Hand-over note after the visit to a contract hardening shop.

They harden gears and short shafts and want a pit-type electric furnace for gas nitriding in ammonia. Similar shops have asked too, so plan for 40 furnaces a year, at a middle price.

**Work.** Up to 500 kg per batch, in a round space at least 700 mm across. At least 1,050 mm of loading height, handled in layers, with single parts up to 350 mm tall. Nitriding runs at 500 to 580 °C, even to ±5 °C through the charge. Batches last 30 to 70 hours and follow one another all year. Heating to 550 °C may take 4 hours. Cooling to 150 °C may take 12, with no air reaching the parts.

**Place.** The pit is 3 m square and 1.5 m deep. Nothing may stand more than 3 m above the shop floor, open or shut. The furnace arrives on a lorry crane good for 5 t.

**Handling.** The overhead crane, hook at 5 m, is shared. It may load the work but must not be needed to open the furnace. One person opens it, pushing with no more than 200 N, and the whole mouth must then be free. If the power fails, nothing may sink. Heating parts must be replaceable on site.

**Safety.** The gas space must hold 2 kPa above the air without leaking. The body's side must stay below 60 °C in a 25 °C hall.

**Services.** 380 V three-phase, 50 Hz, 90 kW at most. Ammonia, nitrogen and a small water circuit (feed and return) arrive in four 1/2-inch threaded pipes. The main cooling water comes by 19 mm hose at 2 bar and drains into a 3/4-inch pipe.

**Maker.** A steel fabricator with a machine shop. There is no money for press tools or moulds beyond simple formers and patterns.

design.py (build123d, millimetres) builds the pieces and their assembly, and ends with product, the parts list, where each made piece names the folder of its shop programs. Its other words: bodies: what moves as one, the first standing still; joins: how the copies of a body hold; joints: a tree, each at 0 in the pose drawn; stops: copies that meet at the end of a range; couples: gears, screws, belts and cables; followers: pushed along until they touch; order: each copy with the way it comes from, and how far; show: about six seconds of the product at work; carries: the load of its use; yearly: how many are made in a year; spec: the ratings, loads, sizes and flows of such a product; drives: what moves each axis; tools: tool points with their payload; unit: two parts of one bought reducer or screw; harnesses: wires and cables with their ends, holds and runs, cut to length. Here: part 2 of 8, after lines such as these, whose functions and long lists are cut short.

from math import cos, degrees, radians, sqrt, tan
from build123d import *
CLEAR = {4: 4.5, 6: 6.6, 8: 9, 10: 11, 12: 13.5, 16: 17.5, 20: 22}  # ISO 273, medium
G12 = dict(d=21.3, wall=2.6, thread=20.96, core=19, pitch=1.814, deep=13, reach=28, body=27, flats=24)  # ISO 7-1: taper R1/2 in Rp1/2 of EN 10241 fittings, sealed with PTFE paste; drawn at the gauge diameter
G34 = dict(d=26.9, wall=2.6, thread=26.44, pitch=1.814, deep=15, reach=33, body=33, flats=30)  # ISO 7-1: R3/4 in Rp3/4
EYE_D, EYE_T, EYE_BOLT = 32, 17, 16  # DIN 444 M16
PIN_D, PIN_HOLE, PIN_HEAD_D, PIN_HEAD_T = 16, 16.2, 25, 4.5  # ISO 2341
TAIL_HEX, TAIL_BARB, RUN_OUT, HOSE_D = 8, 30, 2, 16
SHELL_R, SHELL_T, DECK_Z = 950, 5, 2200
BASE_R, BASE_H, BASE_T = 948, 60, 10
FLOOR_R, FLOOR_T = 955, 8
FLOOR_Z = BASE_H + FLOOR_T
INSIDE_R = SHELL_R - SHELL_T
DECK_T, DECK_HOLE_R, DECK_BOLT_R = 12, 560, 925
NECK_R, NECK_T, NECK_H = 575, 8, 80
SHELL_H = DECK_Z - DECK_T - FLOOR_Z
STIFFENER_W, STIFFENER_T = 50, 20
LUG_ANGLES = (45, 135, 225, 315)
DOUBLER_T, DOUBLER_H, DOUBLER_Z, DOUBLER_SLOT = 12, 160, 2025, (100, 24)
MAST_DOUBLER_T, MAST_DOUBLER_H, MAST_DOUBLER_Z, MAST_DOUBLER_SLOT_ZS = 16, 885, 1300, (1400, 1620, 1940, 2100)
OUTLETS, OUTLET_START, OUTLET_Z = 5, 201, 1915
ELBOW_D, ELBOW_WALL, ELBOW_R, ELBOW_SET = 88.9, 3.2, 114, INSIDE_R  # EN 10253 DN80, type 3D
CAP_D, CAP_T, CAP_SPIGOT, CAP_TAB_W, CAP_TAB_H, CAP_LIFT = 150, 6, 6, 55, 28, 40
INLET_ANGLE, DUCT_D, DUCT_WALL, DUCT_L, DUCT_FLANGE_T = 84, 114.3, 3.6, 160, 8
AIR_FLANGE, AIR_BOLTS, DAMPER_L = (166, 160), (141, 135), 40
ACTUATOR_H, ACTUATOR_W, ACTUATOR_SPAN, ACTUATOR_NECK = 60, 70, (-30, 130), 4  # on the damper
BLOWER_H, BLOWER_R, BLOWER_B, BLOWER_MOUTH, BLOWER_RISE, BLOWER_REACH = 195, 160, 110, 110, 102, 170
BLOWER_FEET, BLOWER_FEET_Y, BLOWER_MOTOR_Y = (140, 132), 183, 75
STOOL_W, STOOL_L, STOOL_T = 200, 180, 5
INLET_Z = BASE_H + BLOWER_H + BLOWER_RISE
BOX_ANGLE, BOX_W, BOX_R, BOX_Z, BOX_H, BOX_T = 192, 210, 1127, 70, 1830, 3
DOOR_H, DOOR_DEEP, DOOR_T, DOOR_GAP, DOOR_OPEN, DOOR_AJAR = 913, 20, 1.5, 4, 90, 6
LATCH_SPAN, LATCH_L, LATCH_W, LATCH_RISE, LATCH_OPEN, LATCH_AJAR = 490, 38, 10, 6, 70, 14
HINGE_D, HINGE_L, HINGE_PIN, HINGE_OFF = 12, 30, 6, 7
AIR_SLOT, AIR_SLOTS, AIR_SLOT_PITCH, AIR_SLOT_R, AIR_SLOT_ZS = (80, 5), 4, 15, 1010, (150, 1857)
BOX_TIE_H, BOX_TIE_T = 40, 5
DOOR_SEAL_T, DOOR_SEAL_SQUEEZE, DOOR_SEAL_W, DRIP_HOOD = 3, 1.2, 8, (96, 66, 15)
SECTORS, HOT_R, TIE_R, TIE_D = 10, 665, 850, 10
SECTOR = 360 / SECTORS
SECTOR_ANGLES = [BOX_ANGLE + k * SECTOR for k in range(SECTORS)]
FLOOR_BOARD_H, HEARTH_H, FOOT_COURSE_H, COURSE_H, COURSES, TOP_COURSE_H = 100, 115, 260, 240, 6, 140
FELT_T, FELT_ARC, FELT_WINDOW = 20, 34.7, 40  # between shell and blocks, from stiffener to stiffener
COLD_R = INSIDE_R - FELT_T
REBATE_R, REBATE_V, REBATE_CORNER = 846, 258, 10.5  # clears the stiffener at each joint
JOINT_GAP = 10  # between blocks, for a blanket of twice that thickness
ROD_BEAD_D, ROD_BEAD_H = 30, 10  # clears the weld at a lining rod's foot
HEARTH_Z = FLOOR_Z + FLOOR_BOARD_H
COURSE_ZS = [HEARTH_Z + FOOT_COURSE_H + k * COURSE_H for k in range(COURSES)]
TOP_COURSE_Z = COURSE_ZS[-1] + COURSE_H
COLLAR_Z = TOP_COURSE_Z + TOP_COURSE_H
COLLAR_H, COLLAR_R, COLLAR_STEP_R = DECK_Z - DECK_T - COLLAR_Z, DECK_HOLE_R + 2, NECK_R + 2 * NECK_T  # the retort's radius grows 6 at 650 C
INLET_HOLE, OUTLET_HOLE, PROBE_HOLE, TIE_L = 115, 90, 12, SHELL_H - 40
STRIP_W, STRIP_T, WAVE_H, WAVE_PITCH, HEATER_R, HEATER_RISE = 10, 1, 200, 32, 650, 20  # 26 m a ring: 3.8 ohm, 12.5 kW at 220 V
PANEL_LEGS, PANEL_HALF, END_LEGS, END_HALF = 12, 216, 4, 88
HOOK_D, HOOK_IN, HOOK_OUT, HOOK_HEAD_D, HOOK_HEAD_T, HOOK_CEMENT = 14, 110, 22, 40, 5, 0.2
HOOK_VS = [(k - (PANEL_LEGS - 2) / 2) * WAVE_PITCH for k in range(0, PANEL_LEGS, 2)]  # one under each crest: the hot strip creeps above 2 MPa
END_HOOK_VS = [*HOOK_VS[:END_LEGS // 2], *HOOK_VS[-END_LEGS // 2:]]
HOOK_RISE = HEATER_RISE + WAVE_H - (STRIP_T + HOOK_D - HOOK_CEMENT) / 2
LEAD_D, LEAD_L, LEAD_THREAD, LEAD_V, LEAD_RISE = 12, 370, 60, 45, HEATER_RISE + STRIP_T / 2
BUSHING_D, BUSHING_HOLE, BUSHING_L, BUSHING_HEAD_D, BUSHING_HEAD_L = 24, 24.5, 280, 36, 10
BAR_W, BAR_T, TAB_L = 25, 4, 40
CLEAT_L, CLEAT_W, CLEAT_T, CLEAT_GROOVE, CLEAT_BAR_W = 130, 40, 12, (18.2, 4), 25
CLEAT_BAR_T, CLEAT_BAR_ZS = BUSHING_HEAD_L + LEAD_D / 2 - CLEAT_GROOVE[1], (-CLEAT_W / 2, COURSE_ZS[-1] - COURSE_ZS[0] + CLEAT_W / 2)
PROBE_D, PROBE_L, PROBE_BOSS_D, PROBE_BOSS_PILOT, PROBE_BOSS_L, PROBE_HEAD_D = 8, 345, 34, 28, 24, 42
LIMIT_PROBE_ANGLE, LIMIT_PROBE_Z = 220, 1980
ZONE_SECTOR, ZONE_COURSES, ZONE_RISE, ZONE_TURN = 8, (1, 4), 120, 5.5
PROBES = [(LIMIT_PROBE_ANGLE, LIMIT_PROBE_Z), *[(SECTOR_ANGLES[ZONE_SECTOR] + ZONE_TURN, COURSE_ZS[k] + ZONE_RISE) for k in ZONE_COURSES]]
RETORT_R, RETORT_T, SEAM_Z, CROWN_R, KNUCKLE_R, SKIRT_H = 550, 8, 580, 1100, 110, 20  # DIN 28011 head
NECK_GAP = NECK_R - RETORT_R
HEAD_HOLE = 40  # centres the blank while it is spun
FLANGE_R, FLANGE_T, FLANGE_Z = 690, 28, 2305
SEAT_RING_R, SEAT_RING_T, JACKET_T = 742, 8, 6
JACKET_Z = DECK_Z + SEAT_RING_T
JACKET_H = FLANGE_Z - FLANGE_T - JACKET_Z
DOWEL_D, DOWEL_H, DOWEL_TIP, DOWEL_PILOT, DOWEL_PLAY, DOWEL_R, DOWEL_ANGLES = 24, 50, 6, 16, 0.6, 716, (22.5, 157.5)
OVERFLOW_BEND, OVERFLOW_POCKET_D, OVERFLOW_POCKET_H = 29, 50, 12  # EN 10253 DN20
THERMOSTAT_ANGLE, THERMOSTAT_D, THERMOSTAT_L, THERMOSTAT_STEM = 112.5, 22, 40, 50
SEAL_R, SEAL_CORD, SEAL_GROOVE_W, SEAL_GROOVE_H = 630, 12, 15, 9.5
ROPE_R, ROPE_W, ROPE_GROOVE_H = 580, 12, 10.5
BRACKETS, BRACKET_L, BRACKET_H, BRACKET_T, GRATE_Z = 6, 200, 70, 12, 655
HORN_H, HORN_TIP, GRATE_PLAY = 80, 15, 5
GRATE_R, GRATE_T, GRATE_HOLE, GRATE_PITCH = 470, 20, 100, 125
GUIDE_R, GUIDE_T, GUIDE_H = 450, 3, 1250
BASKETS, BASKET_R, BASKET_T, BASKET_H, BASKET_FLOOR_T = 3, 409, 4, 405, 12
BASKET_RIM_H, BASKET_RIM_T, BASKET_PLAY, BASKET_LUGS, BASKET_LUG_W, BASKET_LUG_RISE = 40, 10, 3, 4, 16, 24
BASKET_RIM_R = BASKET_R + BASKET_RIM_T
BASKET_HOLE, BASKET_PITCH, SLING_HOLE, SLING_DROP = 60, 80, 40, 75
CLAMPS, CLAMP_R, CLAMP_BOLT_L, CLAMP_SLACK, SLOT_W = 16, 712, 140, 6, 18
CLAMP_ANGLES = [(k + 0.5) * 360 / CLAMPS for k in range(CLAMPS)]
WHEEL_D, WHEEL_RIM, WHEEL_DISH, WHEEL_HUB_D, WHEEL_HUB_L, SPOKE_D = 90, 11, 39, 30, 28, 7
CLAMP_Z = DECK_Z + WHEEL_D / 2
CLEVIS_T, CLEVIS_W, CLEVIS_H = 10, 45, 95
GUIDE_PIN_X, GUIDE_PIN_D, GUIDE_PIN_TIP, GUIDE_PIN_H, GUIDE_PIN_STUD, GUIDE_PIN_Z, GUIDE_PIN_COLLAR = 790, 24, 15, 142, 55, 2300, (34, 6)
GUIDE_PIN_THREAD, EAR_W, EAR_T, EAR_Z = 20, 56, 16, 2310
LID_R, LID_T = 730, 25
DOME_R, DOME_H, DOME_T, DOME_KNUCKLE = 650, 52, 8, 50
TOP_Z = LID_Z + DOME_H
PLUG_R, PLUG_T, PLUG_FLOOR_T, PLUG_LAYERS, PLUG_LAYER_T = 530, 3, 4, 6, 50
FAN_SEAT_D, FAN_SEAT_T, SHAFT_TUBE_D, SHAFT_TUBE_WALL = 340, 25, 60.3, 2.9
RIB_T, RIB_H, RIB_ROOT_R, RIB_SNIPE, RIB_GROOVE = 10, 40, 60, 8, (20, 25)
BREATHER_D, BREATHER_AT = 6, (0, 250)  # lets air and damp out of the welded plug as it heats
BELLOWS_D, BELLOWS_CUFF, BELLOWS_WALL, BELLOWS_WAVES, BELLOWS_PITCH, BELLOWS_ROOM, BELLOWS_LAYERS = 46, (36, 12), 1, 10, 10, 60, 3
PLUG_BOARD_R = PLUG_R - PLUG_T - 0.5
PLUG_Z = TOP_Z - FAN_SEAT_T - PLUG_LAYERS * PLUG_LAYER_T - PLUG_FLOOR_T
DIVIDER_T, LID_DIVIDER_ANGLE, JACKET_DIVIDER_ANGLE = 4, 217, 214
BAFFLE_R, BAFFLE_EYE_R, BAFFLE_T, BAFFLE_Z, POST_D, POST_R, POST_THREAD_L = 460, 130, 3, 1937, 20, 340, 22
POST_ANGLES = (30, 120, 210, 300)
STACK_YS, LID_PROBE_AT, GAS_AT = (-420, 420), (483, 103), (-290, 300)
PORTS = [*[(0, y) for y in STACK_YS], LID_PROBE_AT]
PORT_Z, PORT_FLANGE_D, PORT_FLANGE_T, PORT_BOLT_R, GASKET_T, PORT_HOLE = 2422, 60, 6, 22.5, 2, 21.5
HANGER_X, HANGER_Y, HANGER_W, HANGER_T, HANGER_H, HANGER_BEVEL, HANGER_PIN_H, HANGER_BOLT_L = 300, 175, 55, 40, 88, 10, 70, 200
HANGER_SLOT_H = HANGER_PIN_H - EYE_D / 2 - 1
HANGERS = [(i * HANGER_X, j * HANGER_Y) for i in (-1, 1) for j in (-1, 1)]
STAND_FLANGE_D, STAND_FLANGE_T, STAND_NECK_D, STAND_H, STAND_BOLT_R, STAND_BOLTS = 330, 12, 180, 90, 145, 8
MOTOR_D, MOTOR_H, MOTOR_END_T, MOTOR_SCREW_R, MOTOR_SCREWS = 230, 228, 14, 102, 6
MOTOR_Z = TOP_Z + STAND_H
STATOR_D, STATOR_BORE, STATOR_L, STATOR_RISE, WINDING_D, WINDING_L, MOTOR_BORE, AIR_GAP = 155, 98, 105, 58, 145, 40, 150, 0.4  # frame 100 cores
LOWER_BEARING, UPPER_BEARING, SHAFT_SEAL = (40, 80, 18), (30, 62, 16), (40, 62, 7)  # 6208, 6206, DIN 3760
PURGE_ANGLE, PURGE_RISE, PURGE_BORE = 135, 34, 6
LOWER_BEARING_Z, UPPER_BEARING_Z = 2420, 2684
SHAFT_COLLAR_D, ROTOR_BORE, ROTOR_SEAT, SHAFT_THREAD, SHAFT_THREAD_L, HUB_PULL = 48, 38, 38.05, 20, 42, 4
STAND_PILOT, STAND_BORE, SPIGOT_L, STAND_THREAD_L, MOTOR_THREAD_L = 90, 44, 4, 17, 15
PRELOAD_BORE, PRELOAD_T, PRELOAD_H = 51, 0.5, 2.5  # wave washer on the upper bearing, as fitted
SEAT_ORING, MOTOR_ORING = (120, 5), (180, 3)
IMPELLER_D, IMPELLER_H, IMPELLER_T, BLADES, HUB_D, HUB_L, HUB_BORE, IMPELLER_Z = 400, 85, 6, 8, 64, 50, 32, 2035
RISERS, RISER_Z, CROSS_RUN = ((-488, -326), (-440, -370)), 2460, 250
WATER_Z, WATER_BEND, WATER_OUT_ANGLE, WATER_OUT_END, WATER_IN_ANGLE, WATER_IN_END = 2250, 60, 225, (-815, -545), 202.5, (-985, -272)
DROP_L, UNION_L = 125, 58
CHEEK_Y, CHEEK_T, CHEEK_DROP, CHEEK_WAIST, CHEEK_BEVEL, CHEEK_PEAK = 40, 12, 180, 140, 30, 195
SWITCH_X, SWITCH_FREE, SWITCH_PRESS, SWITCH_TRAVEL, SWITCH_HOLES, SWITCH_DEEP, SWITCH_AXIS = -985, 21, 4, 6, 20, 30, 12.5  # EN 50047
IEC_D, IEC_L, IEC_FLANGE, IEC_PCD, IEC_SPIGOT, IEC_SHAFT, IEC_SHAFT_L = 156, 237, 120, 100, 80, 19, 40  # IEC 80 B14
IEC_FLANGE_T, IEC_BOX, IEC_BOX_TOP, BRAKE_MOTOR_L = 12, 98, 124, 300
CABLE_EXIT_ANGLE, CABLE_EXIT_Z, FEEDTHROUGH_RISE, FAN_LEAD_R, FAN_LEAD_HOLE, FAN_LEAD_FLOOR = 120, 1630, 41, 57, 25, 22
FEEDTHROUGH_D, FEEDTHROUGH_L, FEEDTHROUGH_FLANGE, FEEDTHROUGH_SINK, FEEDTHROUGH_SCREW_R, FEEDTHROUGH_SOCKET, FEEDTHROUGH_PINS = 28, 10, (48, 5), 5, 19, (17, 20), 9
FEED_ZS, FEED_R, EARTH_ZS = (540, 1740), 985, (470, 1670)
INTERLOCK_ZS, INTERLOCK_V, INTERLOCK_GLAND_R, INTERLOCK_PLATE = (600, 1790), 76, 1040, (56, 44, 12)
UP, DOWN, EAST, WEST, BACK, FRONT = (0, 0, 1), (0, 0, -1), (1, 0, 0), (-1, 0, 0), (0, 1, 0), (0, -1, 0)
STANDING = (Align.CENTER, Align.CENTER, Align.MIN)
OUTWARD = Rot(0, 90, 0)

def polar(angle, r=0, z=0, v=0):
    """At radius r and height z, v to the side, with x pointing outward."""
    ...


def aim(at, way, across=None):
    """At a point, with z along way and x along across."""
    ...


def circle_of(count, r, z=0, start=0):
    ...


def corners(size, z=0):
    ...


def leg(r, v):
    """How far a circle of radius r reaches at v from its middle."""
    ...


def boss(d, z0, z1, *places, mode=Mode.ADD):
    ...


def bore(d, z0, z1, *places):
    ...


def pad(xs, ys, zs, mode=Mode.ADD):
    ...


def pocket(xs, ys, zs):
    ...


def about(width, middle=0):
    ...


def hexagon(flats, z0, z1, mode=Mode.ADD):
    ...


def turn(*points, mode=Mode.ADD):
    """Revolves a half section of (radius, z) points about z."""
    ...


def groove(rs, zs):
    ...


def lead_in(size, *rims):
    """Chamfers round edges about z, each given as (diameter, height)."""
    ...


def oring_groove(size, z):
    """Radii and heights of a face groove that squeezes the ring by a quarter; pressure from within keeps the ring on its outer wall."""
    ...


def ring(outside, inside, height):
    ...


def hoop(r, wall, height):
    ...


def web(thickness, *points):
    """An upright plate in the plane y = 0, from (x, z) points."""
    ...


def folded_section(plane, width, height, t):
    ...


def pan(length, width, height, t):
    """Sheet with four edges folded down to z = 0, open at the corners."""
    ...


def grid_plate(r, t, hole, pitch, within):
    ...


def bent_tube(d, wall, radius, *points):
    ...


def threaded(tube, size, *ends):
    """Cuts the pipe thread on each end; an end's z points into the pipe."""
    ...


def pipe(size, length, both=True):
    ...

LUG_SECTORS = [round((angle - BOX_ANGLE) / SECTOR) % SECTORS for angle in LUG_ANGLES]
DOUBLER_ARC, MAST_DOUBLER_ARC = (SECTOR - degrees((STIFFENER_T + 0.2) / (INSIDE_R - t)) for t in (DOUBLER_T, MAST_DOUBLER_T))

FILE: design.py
DOUBLER_SLOT_ANGLES = sorted({angle - SECTOR_ANGLES[k] % 360 for angle, k in zip(LUG_ANGLES, LUG_SECTORS)})
MAST_DOUBLER_SLOTS = [(180 - BOX_ANGLE + degrees(y / SHELL_R), z - MAST_DOUBLER_Z) for y in about(2 * CHEEK_Y + CHEEK_T) for z in MAST_DOUBLER_SLOT_ZS]
MAST_DOUBLER_HOLES = [(OUTLET_HOLE, OUTLET_START - BOX_ANGLE, OUTLET_Z - MAST_DOUBLER_Z),
                      *[(BUSHING_D + 6, degrees(v / COLD_R), z + LEAD_RISE - MAST_DOUBLER_Z) for z in COURSE_ZS if z > MAST_DOUBLER_Z for v in (-LEAD_V, LEAD_V)]]


def doubler(t, tall, arc, slots):
    """A rolled plate from stiffener to stiffener, welded to the shell round its edge and in slots at (angle, height)."""
    with BuildPart() as part:
        with BuildSketch(Plane.XZ.rotated((0, 0, -arc / 2))):
            with Locations((INSIDE_R - t, 0)):
                Rectangle(t, tall, align=Align.MIN)
        revolve(axis=Axis.Z, revolution_arc=arc)
        with BuildSketch(*[Plane(polar(angle, INSIDE_R, z) * OUTWARD) for angle, z in slots]):
            SlotOverall(*DOUBLER_SLOT)
        extrude(amount=2 * t, both=True, mode=Mode.SUBTRACT)
    return part.part


def make_lug_doubler():
    """It leads a lifting lug's moment to the stiffeners on both sides."""
    return doubler(DOUBLER_T, DOUBLER_H, DOUBLER_ARC, [(angle, DOUBLER_H / 2) for angle in DOUBLER_SLOT_ANGLES])


def make_mast_doubler():
    """It takes the twist of the guide seats' cheeks when the lid is swung out."""
    with BuildPart() as part:
        add(doubler(MAST_DOUBLER_T, MAST_DOUBLER_H, MAST_DOUBLER_ARC, MAST_DOUBLER_SLOTS))
        for d, angle, z in MAST_DOUBLER_HOLES:
            bore(d, *about(4 * MAST_DOUBLER_T), polar(angle, INSIDE_R, z) * OUTWARD)
    return part.part


def make_deck():
    with BuildPart() as part:
        add(ring(2 * SHELL_R - 2, 2 * DECK_HOLE_R, DECK_T))
        bore(CLEAR[10], 0, DECK_T, *circle_of(SECTORS, DECK_BOLT_R, start=BOX_ANGLE + SECTOR / 2))
        bore(DOWEL_PILOT + 0.2, 0, DECK_T, *[polar(angle, DOWEL_R) for angle in DOWEL_ANGLES])
    return part.part


def make_deck_neck():
    return hoop(NECK_R + NECK_T, NECK_T, NECK_H)


def make_retort_dowel():
    """Two lead the retort's seat ring onto the furnace's axis, with the guide pin under the lid's ear."""
    with BuildPart() as part:
        turn((0, 0), (DOWEL_D / 2, 0), (DOWEL_D / 2, 1.5 * SEAT_RING_T), (DOWEL_TIP / 2, DOWEL_H), (0, DOWEL_H))
        boss(DOWEL_PILOT, 2 - DECK_T, 0)
        lead_in(1, (DOWEL_PILOT, 2 - DECK_T))
    return part.part


def make_probe_boss():
    with BuildPart() as part:
        boss(PROBE_BOSS_PILOT, 0, SHELL_T)
        boss(PROBE_BOSS_D, SHELL_T, PROBE_BOSS_L)
        bore(G12["thread"], 0, PROBE_BOSS_L)
        lead_in(1, (PROBE_BOSS_D, PROBE_BOSS_L))
    return part.part


def make_wall_thermocouple():
    with BuildPart() as part:
        boss(PROBE_HEAD_D, 14, 42)
        fillet(part.edges().filter_by(GeomType.CIRCLE), 8)
        boss(14, 0, 32, aim((0, 0, 28), WEST))
        boss(12, 6, 15)
        hexagon(G12["flats"], 0, 6)
        boss(G12["thread"], -G12["deep"], 0)
        boss(PROBE_D, -PROBE_L, 0)
    return part.part


# ---- Cooling air
def weld_elbow(d, wall, radius):
    with BuildPart() as part:
        with BuildSketch(Plane.YZ):
            Circle(d / 2)
            Circle(d / 2 - wall, mode=Mode.SUBTRACT)
        revolve(axis=Axis((0, 0, radius), FRONT), revolution_arc=90)
    return part.part


def make_outlet_elbow():
    return weld_elbow(ELBOW_D, ELBOW_WALL, ELBOW_R)


def make_outlet_flange():
    return ring(CAP_D, ELBOW_D - 2 * ELBOW_WALL, CAP_T)


def make_outlet_cap():
    with BuildPart() as part:
        boss(CAP_D, 0, CAP_T)
        boss(ELBOW_D - 2 * ELBOW_WALL - 0.5, -CAP_SPIGOT, 0)
        chamfer(part.edges().sort_by(Axis.Z)[0], 1.5)
        chamfer(part.edges().filter_by(GeomType.CIRCLE).group_by(SortBy.RADIUS)[-1], 1)
    return part.part


def make_cap_tab():
    with BuildPart() as part:
        pad(about(CAP_TAB_W), about(CAP_T), (0, CAP_TAB_H))
        fillet(part.edges().filter_by(Axis.Y).group_by(Axis.Z)[-1], 3)
    return part.part


def make_air_duct():
    return hoop(DUCT_D / 2, DUCT_WALL, DUCT_L)


def air_flange(inside, t):
    with BuildPart() as part:
        with BuildSketch():
            RectangleRounded(*AIR_FLANGE, 8)
            Circle(inside / 2, mode=Mode.SUBTRACT)
        extrude(amount=t)
        bore(CLEAR[6], 0, t, *corners(AIR_BOLTS))
    return part.part


def make_duct_flange():
    return air_flange(DUCT_D + 0.2, DUCT_FLANGE_T)


ACTUATOR_SEAT = AIR_FLANGE[0] / 2 + ACTUATOR_NECK


def make_damper_body():
    """Its actuator, toward -x, opens it for cooling; a spring shuts it."""
    spindle = aim((0, 0, DAMPER_L / 2), WEST)
    with BuildPart() as part:
        pad((-ACTUATOR_SEAT - ACTUATOR_H, -ACTUATOR_SEAT), ACTUATOR_SPAN, about(ACTUATOR_W, DAMPER_L / 2))
        fillet(part.edges().filter_by(Axis.X), 8)
        boss(0.8 * DAMPER_L, AIR_FLANGE[0] / 2, ACTUATOR_SEAT, spindle)
        add(air_flange(DUCT_D - 2 * DUCT_WALL, DAMPER_L))
        bore(10.1, -70, ACTUATOR_SEAT + ACTUATOR_H / 2 + 0.2, spindle)
    return part.part


def make_damper_blade():
    with BuildPart() as part:
        boss(DUCT_D - 2 * DUCT_WALL - 0.6, *about(3))
        boss(10, -69.8, ACTUATOR_SEAT + ACTUATOR_H / 2, aim((0, 0, 0), WEST))
    return part.part


def make_blower_scroll():
    """The wheel's axis is y; the outlet blows toward -x."""
    axis, mouth = aim((0, 0, 0), BACK), about(BLOWER_MOUTH, BLOWER_RISE)
    flange = air_flange(BLOWER_MOUTH - 10, 5)
    with BuildPart() as part:
        boss(2 * BLOWER_R, *about(BLOWER_B), axis)
        pad((-BLOWER_REACH, 0), about(BLOWER_B), (mouth[0] - 2, mouth[1] + 2))
        add(Pos(-BLOWER_REACH, 0, BLOWER_RISE) * OUTWARD * flange)
        boss(214, -BLOWER_B / 2 - 10, 0, axis)
        bore(2 * BLOWER_R - 5, *about(BLOWER_B - 6), axis)
        pocket((-BLOWER_REACH, 0), about(BLOWER_B - 6), mouth)
        for k in range(-5, 6):  # inlet guard
            pocket(about(10, 14 * k), (-BLOWER_B, 0), about(2 * leg(80, 14 * k)))
        pad(about(78), (BLOWER_B / 2 - 1, BLOWER_FEET_Y + 81), (-BLOWER_H, -IEC_D / 2))
        pocket(about(70), (BLOWER_B / 2, BLOWER_FEET_Y + 81), (6 - BLOWER_H, -IEC_D / 2 - 6))
        pad(about(BLOWER_FEET[0] + 30), about(BLOWER_FEET[1] + 30, BLOWER_FEET_Y), (-BLOWER_H, 6 - BLOWER_H))
        bore(10, 0, 6, *[Pos(0, BLOWER_FEET_Y) * place for place in corners(BLOWER_FEET, -BLOWER_H)])
        bore(30, 0, BLOWER_B, axis)
    return part.part


def make_blower_motor():
    """A finned frame 80 motor behind z = 0, with its terminal box toward +y."""
    with BuildPart() as part:
        boss(IEC_D, -IEC_L, 62 - IEC_L)
        fillet(part.edges().sort_by(Axis.Z)[0], 8)
        with BuildSketch(Plane.XY.offset(-42)):
            Circle(0.44 * IEC_D)
            with PolarLocations(0.45 * IEC_D, 24, 7.5):
                Rectangle(0.09 * IEC_D, 3)
        extrude(amount=104 - IEC_L)
        boss(IEC_FLANGE, -42, 0)
        pad(about(IEC_BOX), (50, IEC_BOX_TOP), about(IEC_BOX, -102))
        pad(about(70), (-IEC_D / 2, -55), (-165, -45))  # foot
        bore(IEC_SHAFT + 0.2, 30 - IEC_L, 0)
    return part.part


def make_blower_wheel():
    """Its blades lean forward: it turns clockwise about z, its top running toward the scroll's outlet."""
    with BuildPart() as part:
        with BuildSketch(Plane.XY.offset(-46)):
            with PolarLocations(84, 16):
                Rectangle(30, 2.5, rotation=-25)
        extrude(amount=86)
        boss(204, 40, 43)
        turn((72, -48), (102, -48), (102, -46), (72, -46))
        boss(IEC_SHAFT, 40, BLOWER_MOTOR_Y + IEC_L - 30.2)
    return part.part


def make_blower_stool():
    with BuildPart() as part:
        extrude(folded_section(Plane.XZ, STOOL_W, BASE_H, STOOL_T), STOOL_L / 2, both=True)
        bore(CLEAR[8], 0, BASE_H, *corners(BLOWER_FEET))
    return part.part


# ---- Terminal box
BOX_ROOT = leg(SHELL_R, BOX_W / 2 - BOX_T)


def make_box_side():
    with BuildPart() as part:
        pad((0, BOX_R - BOX_ROOT), about(BOX_T), (0, BOX_H))
    return part.part


def on_box_side(r, z):
    """On the rear side's outer face, in that piece's coordinates."""
    return aim((r - BOX_ROOT, -BOX_T / 2, z - BOX_Z), FRONT, EAST)


FEED_HOLES = [on_box_side(FEED_R, z) for z in FEED_ZS]
INTERLOCK_HOLES = [on_box_side(INTERLOCK_GLAND_R, z + SWITCH_DEEP / 2) for z in INTERLOCK_ZS]


def make_box_gland_side():
    """Air enters by the lower slots and carries the lead rods' heat out by the upper."""
    with BuildPart() as part:
        add(make_box_side())
        with BuildSketch(*[Plane(on_box_side(AIR_SLOT_R, z)) for z in AIR_SLOT_ZS]):
            with GridLocations(1, AIR_SLOT_PITCH, 1, AIR_SLOTS):
                SlotOverall(*AIR_SLOT)
        extrude(amount=-BOX_T, mode=Mode.SUBTRACT)
        for d, places in ((40.5, FEED_HOLES), (16.5, INTERLOCK_HOLES)):
            bore(d, -BOX_T, 0, *places)
    return part.part


def make_box_end():
    with BuildPart() as part:
        pad((0, BOX_R - BOX_ROOT), about(BOX_W - 2 * BOX_T), (0, BOX_T))
        bore(2 * SHELL_R, 0, BOX_T, Pos(-BOX_ROOT, 0) * Rot(0, 0, 90))
    return part.part


def make_box_tie():
    """It holds the sides apart, and closes the gap between the doors."""
    with BuildPart() as part:
        pad((-BOX_TIE_T, 0), about(BOX_W - 2 * BOX_T), about(BOX_TIE_H))
    return part.part


def make_box_door():
    return pan(DOOR_H, BOX_W, DOOR_DEEP - DOOR_SEAL_T, DOOR_T)


def make_door_seal():
    """Its bead lies between the door's rim and the box; its leg lines the rim and closes the corners."""
    with BuildPart() as part:
        pad(about(DOOR_H), about(BOX_W), (-DOOR_SEAL_T - DOOR_SEAL_SQUEEZE, 0))
        pad(about(DOOR_H - 2 * DOOR_T), about(BOX_W - 2 * DOOR_T), (0, DOOR_DEEP - DOOR_SEAL_T - DOOR_T))
        fillet(part.edges().group_by(Axis.Z)[-1], 1.5 * DOOR_T)
        pocket(about(DOOR_H - 2 * DOOR_SEAL_W), about(BOX_W - 2 * DOOR_SEAL_W), about(2 * DOOR_DEEP))
    return part.part


def make_drip_hood():
    """It covers the upper air slots, and is open toward -y."""
    wide, tall, deep = DRIP_HOOD
    with BuildPart() as part:
        pad(about(wide), about(tall), (0, deep))
        fillet(part.edges().group_by(Axis.Z)[-1].sort_by(Axis.Y)[1:], 2)
        pocket(about(wide - 2 * DOOR_T), about(tall, -DOOR_T), (0, deep - DOOR_T))
    return part.part


def make_hinge_pin_half():
    with BuildPart() as part:
        boss(HINGE_D, -HINGE_L, 0)
        pad((-20, -1), (HINGE_OFF - 4, HINGE_OFF), (-HINGE_L, 0))
        boss(HINGE_PIN, 0, HINGE_L - 6)
    return part.part


def make_hinge_socket_half():
    with BuildPart() as part:
        boss(HINGE_D, 0, HINGE_L)
        pad((1, 15), (HINGE_OFF - 4, HINGE_OFF), (0, HINGE_L))
        bore(HINGE_PIN + 0.1, 0, HINGE_L - 5)
    return part.part


def make_latch_base():
    with BuildPart() as part:
        pad((-10, 20), (-LATCH_RISE, 1.5 - LATCH_RISE), about(LATCH_W + 3.4))
        pad(about(8), (-LATCH_RISE, 4), about(LATCH_W + 3.4))
        pocket(about(8), (1.5 - LATCH_RISE, 4), about(LATCH_W + 0.2))
        boss(3, *about(LATCH_W + 2))
    return part.part


def make_latch_claw():
    reach = LATCH_L + DOOR_DEEP
    with BuildPart() as part:
        boss(7, *about(LATCH_W))
        pad((0, reach + 1.5), (-2, 0), about(LATCH_W))
        pad((reach, reach + 1.5), (-LATCH_RISE - 7, 0), about(LATCH_W))
        bore(3.1, *about(LATCH_W))
    return part.part


# ---- Lining and heaters
HOOK_WAYS, END_HOOK_WAYS = ([Pos(0, v, HOOK_RISE) * OUTWARD for v in vs] for vs in (HOOK_VS, END_HOOK_VS))
LEAD_WAYS = [Pos(0, v, LEAD_RISE) * OUTWARD for v in (-LEAD_V, LEAD_V)]
INLET_WAY = polar(0, z=INLET_Z - HEARTH_Z) * OUTWARD
OUTLET_WAY = polar(OUTLET_START - BOX_ANGLE, z=OUTLET_Z - TOP_COURSE_Z) * OUTWARD
ZONE_PROBE_WAY = polar(ZONE_TURN, z=ZONE_RISE) * OUTWARD
LIMIT_PROBE_WAY = polar(LIMIT_PROBE_ANGLE - SECTOR_ANGLES[1], z=LIMIT_PROBE_Z - TOP_COURSE_Z) * OUTWARD


def wedge_side(face, gap):
    """One side of a wedge, from the hot face round the rebate; it stands back from the joint by half the gap."""
    slope, back = tan(radians(SECTOR / 2)), gap / 2 / cos(radians(SECTOR / 2))
    return [(face, face * slope - back), (REBATE_R, REBATE_R * slope - back), (REBATE_R, REBATE_V), (SHELL_R, REBATE_V)]


def sector(face, height, corner=0, gap=JOINT_GAP):
    """One wedge of a course, about the furnace's axis: flat at the hot face, round at the back, threaded on its rod."""
    half = wedge_side(face, gap)
    with BuildPart() as part:
        with BuildSketch() as outline:
            Polygon(*[(r, -v) for r, v in half], *[(r, v) for r, v in reversed(half) if v], align=None)
            with Locations(Rot(0, 0, 90)):
                Circle(COLD_R, mode=Mode.INTERSECT)
            if corner:
                fillet([vertex for vertex in outline.vertices() if abs(vertex.X - REBATE_R) + abs(abs(vertex.Y) - REBATE_V) < 0.01], corner)
        extrude(amount=height)
        bore(TIE_D, 0, height, Pos(TIE_R, 0))
    return part.part


def pierced(block, d, *places):
    with BuildPart() as part:
        add(block)
        bore(d, RETORT_R, SHELL_R, *places)
    return part.part


OUTLET_WINDOW = (OUTLET_HOLE, OUTLET_HOLE, OUTLET_START - BOX_ANGLE, OUTLET_Z)
FELT_WINDOWS = {  # width, height, angle from the sector's middle, level
    "Wall felt": [], "Short wall felt": [], "Outlet felt": [OUTLET_WINDOW], "Short outlet felt": [OUTLET_WINDOW], "Inlet felt": [(INLET_HOLE, INLET_HOLE, 0, INLET_Z)],
    "Lead felt": [(2 * LEAD_V + FELT_WINDOW, FELT_WINDOW, 0, z + LEAD_RISE) for z in COURSE_ZS if z < MAST_DOUBLER_Z],
    "Zone probe felt": [OUTLET_WINDOW, *[(FELT_WINDOW, FELT_WINDOW, ZONE_TURN, z) for _, z in PROBES[1:]]],
    "Limit probe felt": [(FELT_WINDOW, FELT_WINDOW, LIMIT_PROBE_ANGLE - SECTOR_ANGLES[1], LIMIT_PROBE_Z)]}
SHORT_FELTS = ("Short wall felt", "Short outlet felt", "Zone probe felt", "Limit probe felt")  # they end under a lug's doubler
FELT_HEIGHTS = {name: DOUBLER_Z - FLOOR_Z if name in SHORT_FELTS else SHELL_H for name in FELT_WINDOWS} | {"Lead felt": MAST_DOUBLER_Z - FLOOR_Z - MAST_DOUBLER_T / 2}


def felt_patch(arc, angle, zs, mode=Mode.ADD):
    with BuildSketch(Plane.XZ.rotated((0, 0, angle - arc / 2))) as section:
        with Locations((COLD_R, zs[0])):
            Rectangle(FELT_T, zs[1] - zs[0], align=Align.MIN)
    revolve(section.sketch, Axis.Z, arc, mode=mode)


def backing_felt(name):
    with BuildPart() as part:
        felt_patch(FELT_ARC, 0, (0, FELT_HEIGHTS[name]))
        for wide, tall, angle, z in FELT_WINDOWS[name]:
            felt_patch(degrees(wide / (COLD_R + FELT_T / 2)), angle, about(tall, z - FLOOR_Z), Mode.SUBTRACT)
    return part.part


def make_wall_felt():
    return backing_felt("Wall felt")


def make_outlet_felt():
    return backing_felt("Outlet felt")


def make_short_wall_felt():
    return backing_felt("Short wall felt")


def make_short_outlet_felt():
    return backing_felt("Short outlet felt")


def make_inlet_felt():
    return backing_felt("Inlet felt")


def make_lead_felt():
    return backing_felt("Lead felt")


def make_zone_probe_felt():
    return backing_felt("Zone probe felt")


def make_limit_probe_felt():
    return backing_felt("Limit probe felt")


def make_floor_board():
    with BuildPart() as part:
        add(sector(0, FLOOR_BOARD_H, REBATE_CORNER, gap=0))
        bore(ROD_BEAD_D, 0, ROD_BEAD_H, Pos(TIE_R, 0))
    return part.part


HOT_CORNER_R = HOT_R / cos(radians(SECTOR / 2))
HEARTH_OUTLINE = [tuple(polar(angle, r).position)[:2] for angle, r in ((0, 0), (-SECTOR / 2, HOT_R), (0, HOT_CORNER_R), (SECTOR / 2, HOT_R))]


def make_hearth_slab():
    """It lies over a joint of the floor boards."""
    with BuildPart() as part:
        with BuildSketch():
            Polygon(*HEARTH_OUTLINE, align=None)
        extrude(amount=HEARTH_H)
    return part.part


def make_joint_blanket():
    """Folded round a stiffener and pressed to half its thickness between the blocks, it swells as they shrink."""
    wall_h, sides = COLLAR_Z - HEARTH_Z, [Vector(at).rotate(Axis.Z, -SECTOR / 2) for at in wedge_side(HOT_R + 2, JOINT_GAP)]
    with BuildPart() as part:
        with BuildSketch():
            Polygon(*[(at.X, at.Y) for at in sides], *[(at.X, -at.Y) for at in reversed(sides)], align=None)
            with Locations(Rot(0, 0, 90)):
                Circle(COLD_R, mode=Mode.INTERSECT)
            with Locations((leg(INSIDE_R, STIFFENER_T / 2), 0)):
                Rectangle(2 * STIFFENER_W, STIFFENER_T, mode=Mode.SUBTRACT)
        extrude(amount=wall_h)
        pad((COLLAR_R, sides[1].X), about(JOINT_GAP), (wall_h, wall_h + COLLAR_H - NECK_H))
        pad((COLLAR_STEP_R, sides[1].X), about(JOINT_GAP), (wall_h, wall_h + COLLAR_H))
    return part.part


def make_foot_block():
    return sector(HOT_R, FOOT_COURSE_H)


def make_inlet_block():
    return pierced(make_foot_block(), INLET_HOLE, INLET_WAY)


def hooked_block(ways):
    with BuildPart() as part:
        add(sector(HOT_R, COURSE_H))
        bore(HOOK_D, HOT_R, HOT_R + HOOK_IN, *ways)
    return part.part


def make_wall_block():
    return hooked_block(HOOK_WAYS)


def make_lead_block():
    return pierced(hooked_block(END_HOOK_WAYS), BUSHING_HOLE, *LEAD_WAYS)


def make_zone_probe_block():
    return pierced(make_wall_block(), PROBE_HOLE, ZONE_PROBE_WAY)


def make_top_block():
    return sector(HOT_R, TOP_COURSE_H)


def make_outlet_block():
    return pierced(make_top_block(), OUTLET_HOLE, OUTLET_WAY)


def make_limit_probe_block():
    return pierced(make_top_block(), PROBE_HOLE, LIMIT_PROBE_WAY)


def make_collar_block():
    with BuildPart() as part:
        add(sector(COLLAR_R / 2, COLLAR_H, REBATE_CORNER))
        bore(2 * COLLAR_R, 0, COLLAR_H, Rot(0, 0, 90))
        bore(2 * COLLAR_STEP_R, COLLAR_H - NECK_H, COLLAR_H, Rot(0, 0, 90))
    return part.part


def make_lining_rod():
    with BuildPart() as part:
        boss(TIE_D, -FLOOR_T, TIE_L)
        lead_in(TIE_D / 5, (TIE_D, TIE_L))
    return part.part


def zigzag(legs, half):
    """Strip in upright waves along y. Its second tail lies one thickness higher, to lap the next panel's first."""
    r = WAVE_PITCH / 2
    ys = [(k - (legs - 1) / 2) * WAVE_PITCH for k in range(legs)]
    with BuildPart() as part:
        with BuildLine(Plane.YZ) as path:
            Line((-half, 0), (ys[0] - r, 0))
            RadiusArc((ys[0] - r, 0), (ys[0], r), -r)
            for k, y in enumerate(ys[:-1]):
                Line((y, r), (y, WAVE_H - r))
                level, crest = (r, 0) if k % 2 else (WAVE_H - r, WAVE_H)
                ThreePointArc((y, level), (y + r, crest), (y + WAVE_PITCH, level))
            Line((ys[-1], WAVE_H - r), (ys[-1], r + STRIP_T))
            RadiusArc((ys[-1], r + STRIP_T), (ys[-1] + r, STRIP_T), -r)
            Line((ys[-1] + r, STRIP_T), (half, STRIP_T))
        with BuildSketch(Plane.XZ.offset(half)):
            Rectangle(STRIP_W, STRIP_T)
        sweep(path=path.wire())
    return part.part


def make_heater_panel():
    return zigzag(PANEL_LEGS, PANEL_HALF)


def make_heater_end():
    return zigzag(END_LEGS, END_HALF)


def make_heater_hook():
    with BuildPart() as part:
        boss(HOOK_D - HOOK_CEMENT, -HOOK_OUT, HOOK_IN)
        chamfer(part.edges().sort_by(Axis.Z)[-1], 3)
        boss(HOOK_HEAD_D, -HOOK_OUT - HOOK_HEAD_T, -HOOK_OUT)
    return part.part


def make_lead_rod():
    with BuildPart() as part:
        boss(LEAD_D, 0, LEAD_L)
        lead_in(1.2, (LEAD_D, LEAD_L))
        pocket(about(2 * STRIP_T), about(LEAD_D), (0, STRIP_W))
    return part.part


def make_lead_bushing():
    with BuildPart() as part:
        boss(BUSHING_D, -BUSHING_L, 0)
        boss(BUSHING_HEAD_D, 0, BUSHING_HEAD_L)
        bore(LEAD_D + 1, -BUSHING_L, BUSHING_HEAD_L)
    return part.part


def make_lead_cleat():
    """Its groove keeps the collar nuts of two lead rods from turning, and holds them and their bushings to the shell."""
    with BuildPart() as part:
        pad(about(CLEAT_L), about(CLEAT_W), (0, CLEAT_T))
        pocket(about(CLEAT_L), about(CLEAT_GROOVE[0]), (CLEAT_T - CLEAT_GROOVE[1], CLEAT_T))
        bore(CLEAR[LEAD_D], 0, CLEAT_T, *[Pos(v, 0) for v in (-LEAD_V, LEAD_V)])
        bore(CLEAR[8], 0, CLEAT_T)
    return part.part


CLEAT_BAR_HOLES = [aim((0, 0, z - COURSE_ZS[0]), EAST) for z in COURSE_ZS]


def make_cleat_bar():
    with BuildPart() as part:
        pad((0, CLEAT_BAR_T), about(CLEAT_BAR_W), CLEAT_BAR_ZS)
        bore(8, 0, CLEAT_BAR_T, *CLEAT_BAR_HOLES)
    return part.part


def make_star_bar():
    with BuildPart() as part:
        pad(about(2 * COURSE_H + 36), about(BAR_W), (0, BAR_T))
        bore(CLEAR[LEAD_D], 0, BAR_T, *[Pos(k * COURSE_H, 0) for k in (-1, 0, 1)])
    return part.part


def make_phase_tab():
    with BuildPart() as part:
        pad((-18, TAB_L + 14), about(BAR_W), (0, BAR_T))
        bore(CLEAR[LEAD_D], 0, BAR_T)
        bore(CLEAR[8], 0, BAR_T, Pos(TAB_L, 0))
    return part.part


# ---- Retort
def make_retort_wall():
    return hoop(RETORT_R, RETORT_T, FLANGE_Z - FLANGE_T - SEAM_Z)


CROWN_RISE = leg(CROWN_R - KNUCKLE_R, RETORT_R - KNUCKLE_R) - SKIRT_H  # of the crown's centre above the seam


def make_retort_head():
    knuckle, crown = Vector(RETORT_R - KNUCKLE_R, -SKIRT_H), Vector(0, CROWN_RISE)
    slant = (knuckle - crown).normalized()
    with BuildPart() as part:
        with BuildSketch(Plane.XZ):
            with BuildLine():
                for t in (0, RETORT_T):
                    blend = knuckle + slant * (KNUCKLE_R - t)
                    RadiusArc((0, crown.Y - CROWN_R + t), blend, t - CROWN_R)
                    RadiusArc(blend, (RETORT_R - t, -SKIRT_H), t - KNUCKLE_R)
                    Line((RETORT_R - t, -SKIRT_H), (RETORT_R - t, 0))
                Line((RETORT_R, 0), (RETORT_R - RETORT_T, 0))
                Line((0, crown.Y - CROWN_R), (0, crown.Y - CROWN_R + RETORT_T))
            make_face()
        revolve(axis=Axis.Z)
        bore(HEAD_HOLE, -RETORT_R, 0)
    return part.part


def make_retort_plug():
    with BuildPart() as part:
        boss(HEAD_HOLE - 0.1, 0, RETORT_T)
    return part.part


SEAL_GROOVE = (SEAL_R + SEAL_CORD / 2 - SEAL_GROOVE_W, SEAL_R + SEAL_CORD / 2), (FLANGE_T - SEAL_GROOVE_H, FLANGE_T)
ROPE_GROOVE = about(ROPE_W + 2, ROPE_R), (FLANGE_T - ROPE_GROOVE_H, FLANGE_T)
OVERFLOW = polar(WATER_OUT_ANGLE, FLANGE_R - JACKET_T - OVERFLOW_BEND)
JACKET_PORTS = [(G34["d"] + 0.1, WATER_IN_ANGLE), (G34["d"] + 0.1, WATER_OUT_ANGLE), (G12["body"] + 0.1, THERMOSTAT_ANGLE)]


def make_retort_flange():
    with BuildPart() as part:
        add(ring(2 * FLANGE_R, 2 * (RETORT_R - RETORT_T), FLANGE_T))
        chamfer(part.edges().group_by(Axis.Z)[-1].sort_by(SortBy.RADIUS)[0], 5)
        groove(*SEAL_GROOVE)
        groove(*ROPE_GROOVE)
        bore(OVERFLOW_POCKET_D, 0, OVERFLOW_POCKET_H, OVERFLOW)
    return part.part


def make_rope_seal():
    return hoop(ROPE_R + ROPE_W / 2, ROPE_W, ROPE_W)


def make_neck_packing():
    """It keeps the heaters' air away from the deck."""
    return hoop(NECK_R, NECK_GAP, NECK_GAP)


def make_seat_ring():
    with BuildPart() as part:
        add(ring(2 * SEAT_RING_R, 2 * RETORT_R, SEAT_RING_T))
        bore(DOWEL_D + DOWEL_PLAY, 0, SEAT_RING_T, *[polar(angle, DOWEL_R) for angle in DOWEL_ANGLES])
    return part.part


def make_jacket_wall():
    with BuildPart() as part:
        add(hoop(FLANGE_R, JACKET_T, JACKET_H))
        for d, angle in JACKET_PORTS:
            bore(d, *about(4 * JACKET_T), polar(angle, FLANGE_R, WATER_Z - JACKET_Z) * OUTWARD)
    return part.part


def make_overflow_elbow():
    """The water leaves from a pocket above the flange's underside, and so drives all air out of the jacket."""
    return weld_elbow(G34["d"], G34["wall"], OVERFLOW_BEND)


def make_jacket_thermostat():
    with BuildPart() as part:
        boss(THERMOSTAT_D, 0, THERMOSTAT_L)
        chamfer(part.edges().sort_by(Axis.Z)[-1], 3)
        hexagon(G12["flats"], 0, TAIL_HEX)
        boss(G12["thread"], -G12["deep"], 0)
        boss(PROBE_D, -THERMOSTAT_STEM, 0)
    return part.part


def make_jacket_divider():
    with BuildPart() as part:
        pad((0, FLANGE_R - JACKET_T - RETORT_R), about(DIVIDER_T), (0, JACKET_H))
    return part.part


def jacket_run(angle, end):
    """Knee and tip of a pipe that leaves the water jacket squarely at its origin and turns along -x."""
    root = polar(angle, FLANGE_R - JACKET_T).position
    return Vector(end[1] / tan(radians(angle)), end[1]) - root, Vector(end) - root


WATER_OUT_RUN = jacket_run(WATER_OUT_ANGLE, WATER_OUT_END)
WATER_IN_RUN = jacket_run(WATER_IN_ANGLE, (WATER_IN_END[0] + G34["reach"] - G34["deep"], WATER_IN_END[1]))


def jacket_pipe(knee, tip):
    return threaded(bent_tube(G34["d"], G34["wall"], WATER_BEND, (0, 0, 0), knee, tip), G34, aim(tip, EAST))


def make_water_outlet_pipe():
    return jacket_pipe(*WATER_OUT_RUN)


def make_water_inlet_pipe():
    return jacket_pipe(*WATER_IN_RUN)


def make_water_drop_pipe():
    return pipe(G34, DROP_L)


def make_grate_bracket():
    """Its horn leads the grate in and keeps it on the retort's axis."""
    horn = GRATE_R + GRATE_PLAY + RETORT_T - RETORT_R
    return web(BRACKET_T, (0, HORN_H), (-HORN_TIP, HORN_H), (horn, GRATE_T), (horn, 0), (-BRACKET_L, 0), (-BRACKET_L, -BRACKET_H / 2), (0, -BRACKET_H))


def make_grate():
    return grid_plate(GRATE_R, GRATE_T, GRATE_HOLE, GRATE_PITCH, GUIDE_R - 10)


def slung_hoop(r, wall, height):
    with BuildPart() as part:
        add(hoop(r, wall, height))
        bore(SLING_HOLE, *about(6 * wall), *[place * OUTWARD for place in circle_of(4, r, height - SLING_DROP, 45)])
    return part.part


def make_guide_cylinder():
    return slung_hoop(GUIDE_R, GUIDE_T, GUIDE_H)

def make_basket_wall():
    """The long rigid hooks of the crane's spreader reach its four holes from within."""
    return slung_hoop(BASKET_R, BASKET_T, BASKET_H - BASKET_FLOOR_T)


def make_basket_floor():
    return grid_plate(BASKET_RIM_R - BASKET_PLAY, BASKET_FLOOR_T, BASKET_HOLE, BASKET_PITCH, BASKET_R - 15)


def make_basket_rim():
    return hoop(BASKET_RIM_R, BASKET_RIM_T, BASKET_RIM_H)


def make_basket_lug():
    """Its foot leads the basket into the guide cylinder, its tip leads the next basket onto the rim."""
    w, rise = BASKET_LUG_W, BASKET_LUG_RISE
    return web(BASKET_RIM_T, (0, -BASKET_RIM_H), (w / 4, -BASKET_RIM_H), (w, -BASKET_RIM_H / 2), (w, rise), (w / 2, rise), (0, rise / 3))


# ---- Clamps and guide pin
def make_clevis_plate():
    """Four of the pairs take the crane's shackles when the retort is lifted."""
    with BuildPart() as part:
        pad((0, CLEVIS_W), about(CLEVIS_T), (0, CLEVIS_H))
        bore(PIN_HOLE, *about(CLEVIS_T), aim((CLAMP_R - FLANGE_R, 0, CLAMP_Z - JACKET_Z), BACK))
    return part.part


SPOKE_WAYS = circle_of(3, 0, start=60)
SPOKE = Vector(EYE_BOLT / 2 + 3, 0, WHEEL_HUB_L / 2 + 2), Vector((WHEEL_D - WHEEL_RIM) / 2, 0, WHEEL_DISH)


def make_handwheel():
    root, rim = SPOKE
    with BuildPart() as part:
        boss(WHEEL_HUB_D, 0, WHEEL_HUB_L)
        fillet(part.edges().sort_by(Axis.Z)[-1], 2)
        boss(SPOKE_D, 0, (rim - root).length, *[place * aim(root, rim - root, BACK) for place in SPOKE_WAYS])
        with BuildSketch(Plane.XZ):
            with Locations((rim.X, rim.Z)):
                SlotOverall(WHEEL_RIM + 1, WHEEL_RIM, rotation=90)
        revolve(axis=Axis.Z)
        bore(EYE_BOLT, 0, WHEEL_HUB_L)
    return part.part


def ear(root_r, hole):
    """A tongue from a flange's edge out to the guide pin, which is its origin."""
    with BuildPart() as part:
        boss(EAR_W, 0, EAR_T)
        pad((root_r - GUIDE_PIN_X - 5, 0), about(EAR_W), (0, EAR_T))
        bore(2 * root_r, 0, EAR_T, Pos(-GUIDE_PIN_X, 0) * Rot(0, 0, 90))
        bore(hole, 0, EAR_T)
    return part.part


def make_pin_bracket():
    return ear(FLANGE_R, GUIDE_PIN_THREAD + 0.2)


def make_guide_ear():
    return ear(LID_R, GUIDE_PIN_D + 2)


def make_guide_pin():
    with BuildPart() as part:
        turn((0, 0), (GUIDE_PIN_D / 2, 0), (GUIDE_PIN_D / 2, 35), (GUIDE_PIN_TIP / 2, GUIDE_PIN_H), (0, GUIDE_PIN_H))
        fillet(part.edges().sort_by(Axis.Z)[-1], 3)
        boss(GUIDE_PIN_COLLAR[0], 0, GUIDE_PIN_COLLAR[1])
        boss(GUIDE_PIN_THREAD, -GUIDE_PIN_STUD, 0)
        lead_in(2, (GUIDE_PIN_THREAD, -GUIDE_PIN_STUD))
    return part.part


# ---- Lid
LID_HOLES = [Pos(*at) for at in (*PORTS, GAS_AT)]
RIB_WAYS = [aim((0, 0, 0), UP, (x, y, 0)) for x, y in HANGERS]
STAND_HOLES = circle_of(STAND_BOLTS, STAND_BOLT_R, start=180 / STAND_BOLTS)


def make_lid_flange():
    with BuildPart() as part:
        with BuildSketch():
            Circle(LID_R)
            Circle(PLUG_R, mode=Mode.SUBTRACT)
            with PolarLocations(LID_R, CLAMPS, CLAMP_ANGLES[0]):
                SlotOverall(2 * (LID_R - CLAMP_R) + EYE_BOLT, SLOT_W, mode=Mode.SUBTRACT)
        extrude(amount=LID_T)
    return part.part


def dome_section(inner_r, inset):
    with BuildSketch(Plane.XZ) as section:
        with Locations((inner_r, 0)):
            Rectangle(DOME_R - inset - inner_r, DOME_H - inset, align=Align.MIN)
        fillet(section.vertices().group_by(Axis.X)[-1].sort_by(Axis.Y)[-1], DOME_KNUCKLE - inset)
    return section.sketch


def make_lid_dome():
    with BuildPart() as part:
        revolve(dome_section(FAN_SEAT_D / 2, 0), Axis.Z)
        revolve(dome_section(0, DOME_T), Axis.Z, mode=Mode.SUBTRACT)
        bore(PORT_HOLE, 0, DOME_H, *LID_HOLES, *[Pos(*at) for at in RISERS])
        bore(BREATHER_D, 0, DOME_H, Pos(*BREATHER_AT))
    return part.part


def make_lid_rib():
    """It runs under a hanger lug, from the fan seat to the plug's wall."""
    end, seat, step = leg(PLUG_R - PLUG_T, RIB_T / 2), FAN_SEAT_D / 2, DOME_T - FAN_SEAT_T
    return web(RIB_T, (RIB_ROOT_R, -RIB_H), (end, -RIB_H), (end, -RIB_SNIPE), (end - RIB_SNIPE, 0), (seat, 0), (seat, step), (RIB_ROOT_R, step))


def make_lid_divider():
    with BuildPart() as part:
        extrude(Pos(-PLUG_R, 0) * dome_section(PLUG_R, DOME_T), DIVIDER_T / 2, both=True)
    return part.part


def make_plug_wall():
    return hoop(PLUG_R, PLUG_T, TOP_Z - DOME_T - PLUG_Z - PLUG_FLOOR_T)


def plug_disc(r, t, hole=PORT_HOLE):
    with BuildPart() as part:
        add(ring(2 * r, SHAFT_TUBE_D + 0.2, t))
        bore(hole, 0, t, *LID_HOLES)
    return part.part


def make_plug_floor():
    return plug_disc(PLUG_R, PLUG_FLOOR_T, BELLOWS_CUFF[0] + 0.2)


def make_port_bellows():
    """It seals a tube to the plug's floor, which grows 5 outward when hot while the tube stays with the cool dome. Straight flanks."""
    cuff, cuff_l = BELLOWS_CUFF[0] / 2, BELLOWS_CUFF[1]
    top = 2 * cuff_l + BELLOWS_WAVES * BELLOWS_PITCH
    outside = [(cuff, 0), *[(BELLOWS_D / 2 if k % 2 else cuff, cuff_l + k * BELLOWS_PITCH / 2) for k in range(2 * BELLOWS_WAVES + 1)]]
    with BuildPart() as part:
        turn(*outside, (cuff, top), (PORT_HOLE / 2, top), (PORT_HOLE / 2, top - PLUG_FLOOR_T), (cuff - BELLOWS_WALL, top - PLUG_FLOOR_T),
             *[(r - BELLOWS_WALL, z) for r, z in reversed(outside)])
    return part.part


def make_plug_foot_board():
    return plug_disc(PLUG_BOARD_R, PLUG_LAYER_T, BELLOWS_ROOM)


def make_plug_board():
    return plug_disc(PLUG_BOARD_R, PLUG_LAYER_T)


def make_plug_top_board():
    with BuildPart() as part:
        add(make_plug_board())
        with Locations(*[way * Pos(0, 0, PLUG_LAYER_T - RIB_GROOVE[1]) for way in RIB_WAYS[:2]]):
            Box(2 * PLUG_R, *RIB_GROOVE, align=STANDING, mode=Mode.SUBTRACT)
    return part.part


def make_shaft_tube():
    return hoop(SHAFT_TUBE_D / 2, SHAFT_TUBE_WALL, TOP_Z - FAN_SEAT_T - PLUG_Z)


def make_fan_seat():
    with BuildPart() as part:
        add(ring(FAN_SEAT_D, SHAFT_TUBE_D - 2 * SHAFT_TUBE_WALL, FAN_SEAT_T))
        bore(STAND_PILOT, FAN_SEAT_T - SPIGOT_L - 1, FAN_SEAT_T)
        lead_in(1, (STAND_PILOT, FAN_SEAT_T))
        groove(*oring_groove(SEAT_ORING, FAN_SEAT_T))
        bore(10, FAN_SEAT_T - STAND_THREAD_L, FAN_SEAT_T, *STAND_HOLES)
    return part.part


def make_baffle():
    with BuildPart() as part:
        add(ring(2 * BAFFLE_R, 2 * BAFFLE_EYE_R, BAFFLE_T))
        bore(CLEAR[10], 0, BAFFLE_T, *[polar(angle, POST_R) for angle in POST_ANGLES])
    return part.part


def make_baffle_post():
    with BuildPart() as part:
        boss(POST_D, 0, PLUG_Z - BAFFLE_Z - BAFFLE_T)
        bore(10, 0, POST_THREAD_L)
    return part.part


def make_hanger_lug():
    with BuildPart() as part:
        pad(about(HANGER_W), about(HANGER_T), (0, HANGER_H))
        chamfer(part.edges().filter_by(Axis.X).group_by(Axis.Z)[-1], HANGER_BEVEL)
        pocket(about(SLOT_W), about(HANGER_T), (HANGER_SLOT_H, HANGER_H))
        bore(PIN_HOLE, *about(HANGER_W), aim((0, 0, HANGER_PIN_H), EAST))
    return part.part


# ---- Fan
FEEDTHROUGH = aim((FEEDTHROUGH_SINK - STAND_NECK_D / 2, 0, FEEDTHROUGH_RISE), WEST, UP)
FEEDTHROUGH_SCREWS = circle_of(4, FEEDTHROUGH_SCREW_R, start=45)
PURGE_PORT = polar(PURGE_ANGLE, STAND_NECK_D / 2, PURGE_RISE) * OUTWARD
STAND_SEAT, CAP_SEAT = LOWER_BEARING_Z - TOP_Z, UPPER_BEARING_Z + UPPER_BEARING[2] + PRELOAD_H - MOTOR_Z - MOTOR_H
CAP_MOUTH = UPPER_BEARING_Z - MOTOR_Z - MOTOR_H - 2
SHAFT_TIP, SHAFT_COLLAR, SHAFT_ROTOR = -HUB_L - SHAFT_THREAD_L, LOWER_BEARING_Z + LOWER_BEARING[2] - IMPELLER_Z, MOTOR_Z + STATOR_RISE - IMPELLER_Z
SHAFT_TOP = UPPER_BEARING_Z + UPPER_BEARING[2] - IMPELLER_Z
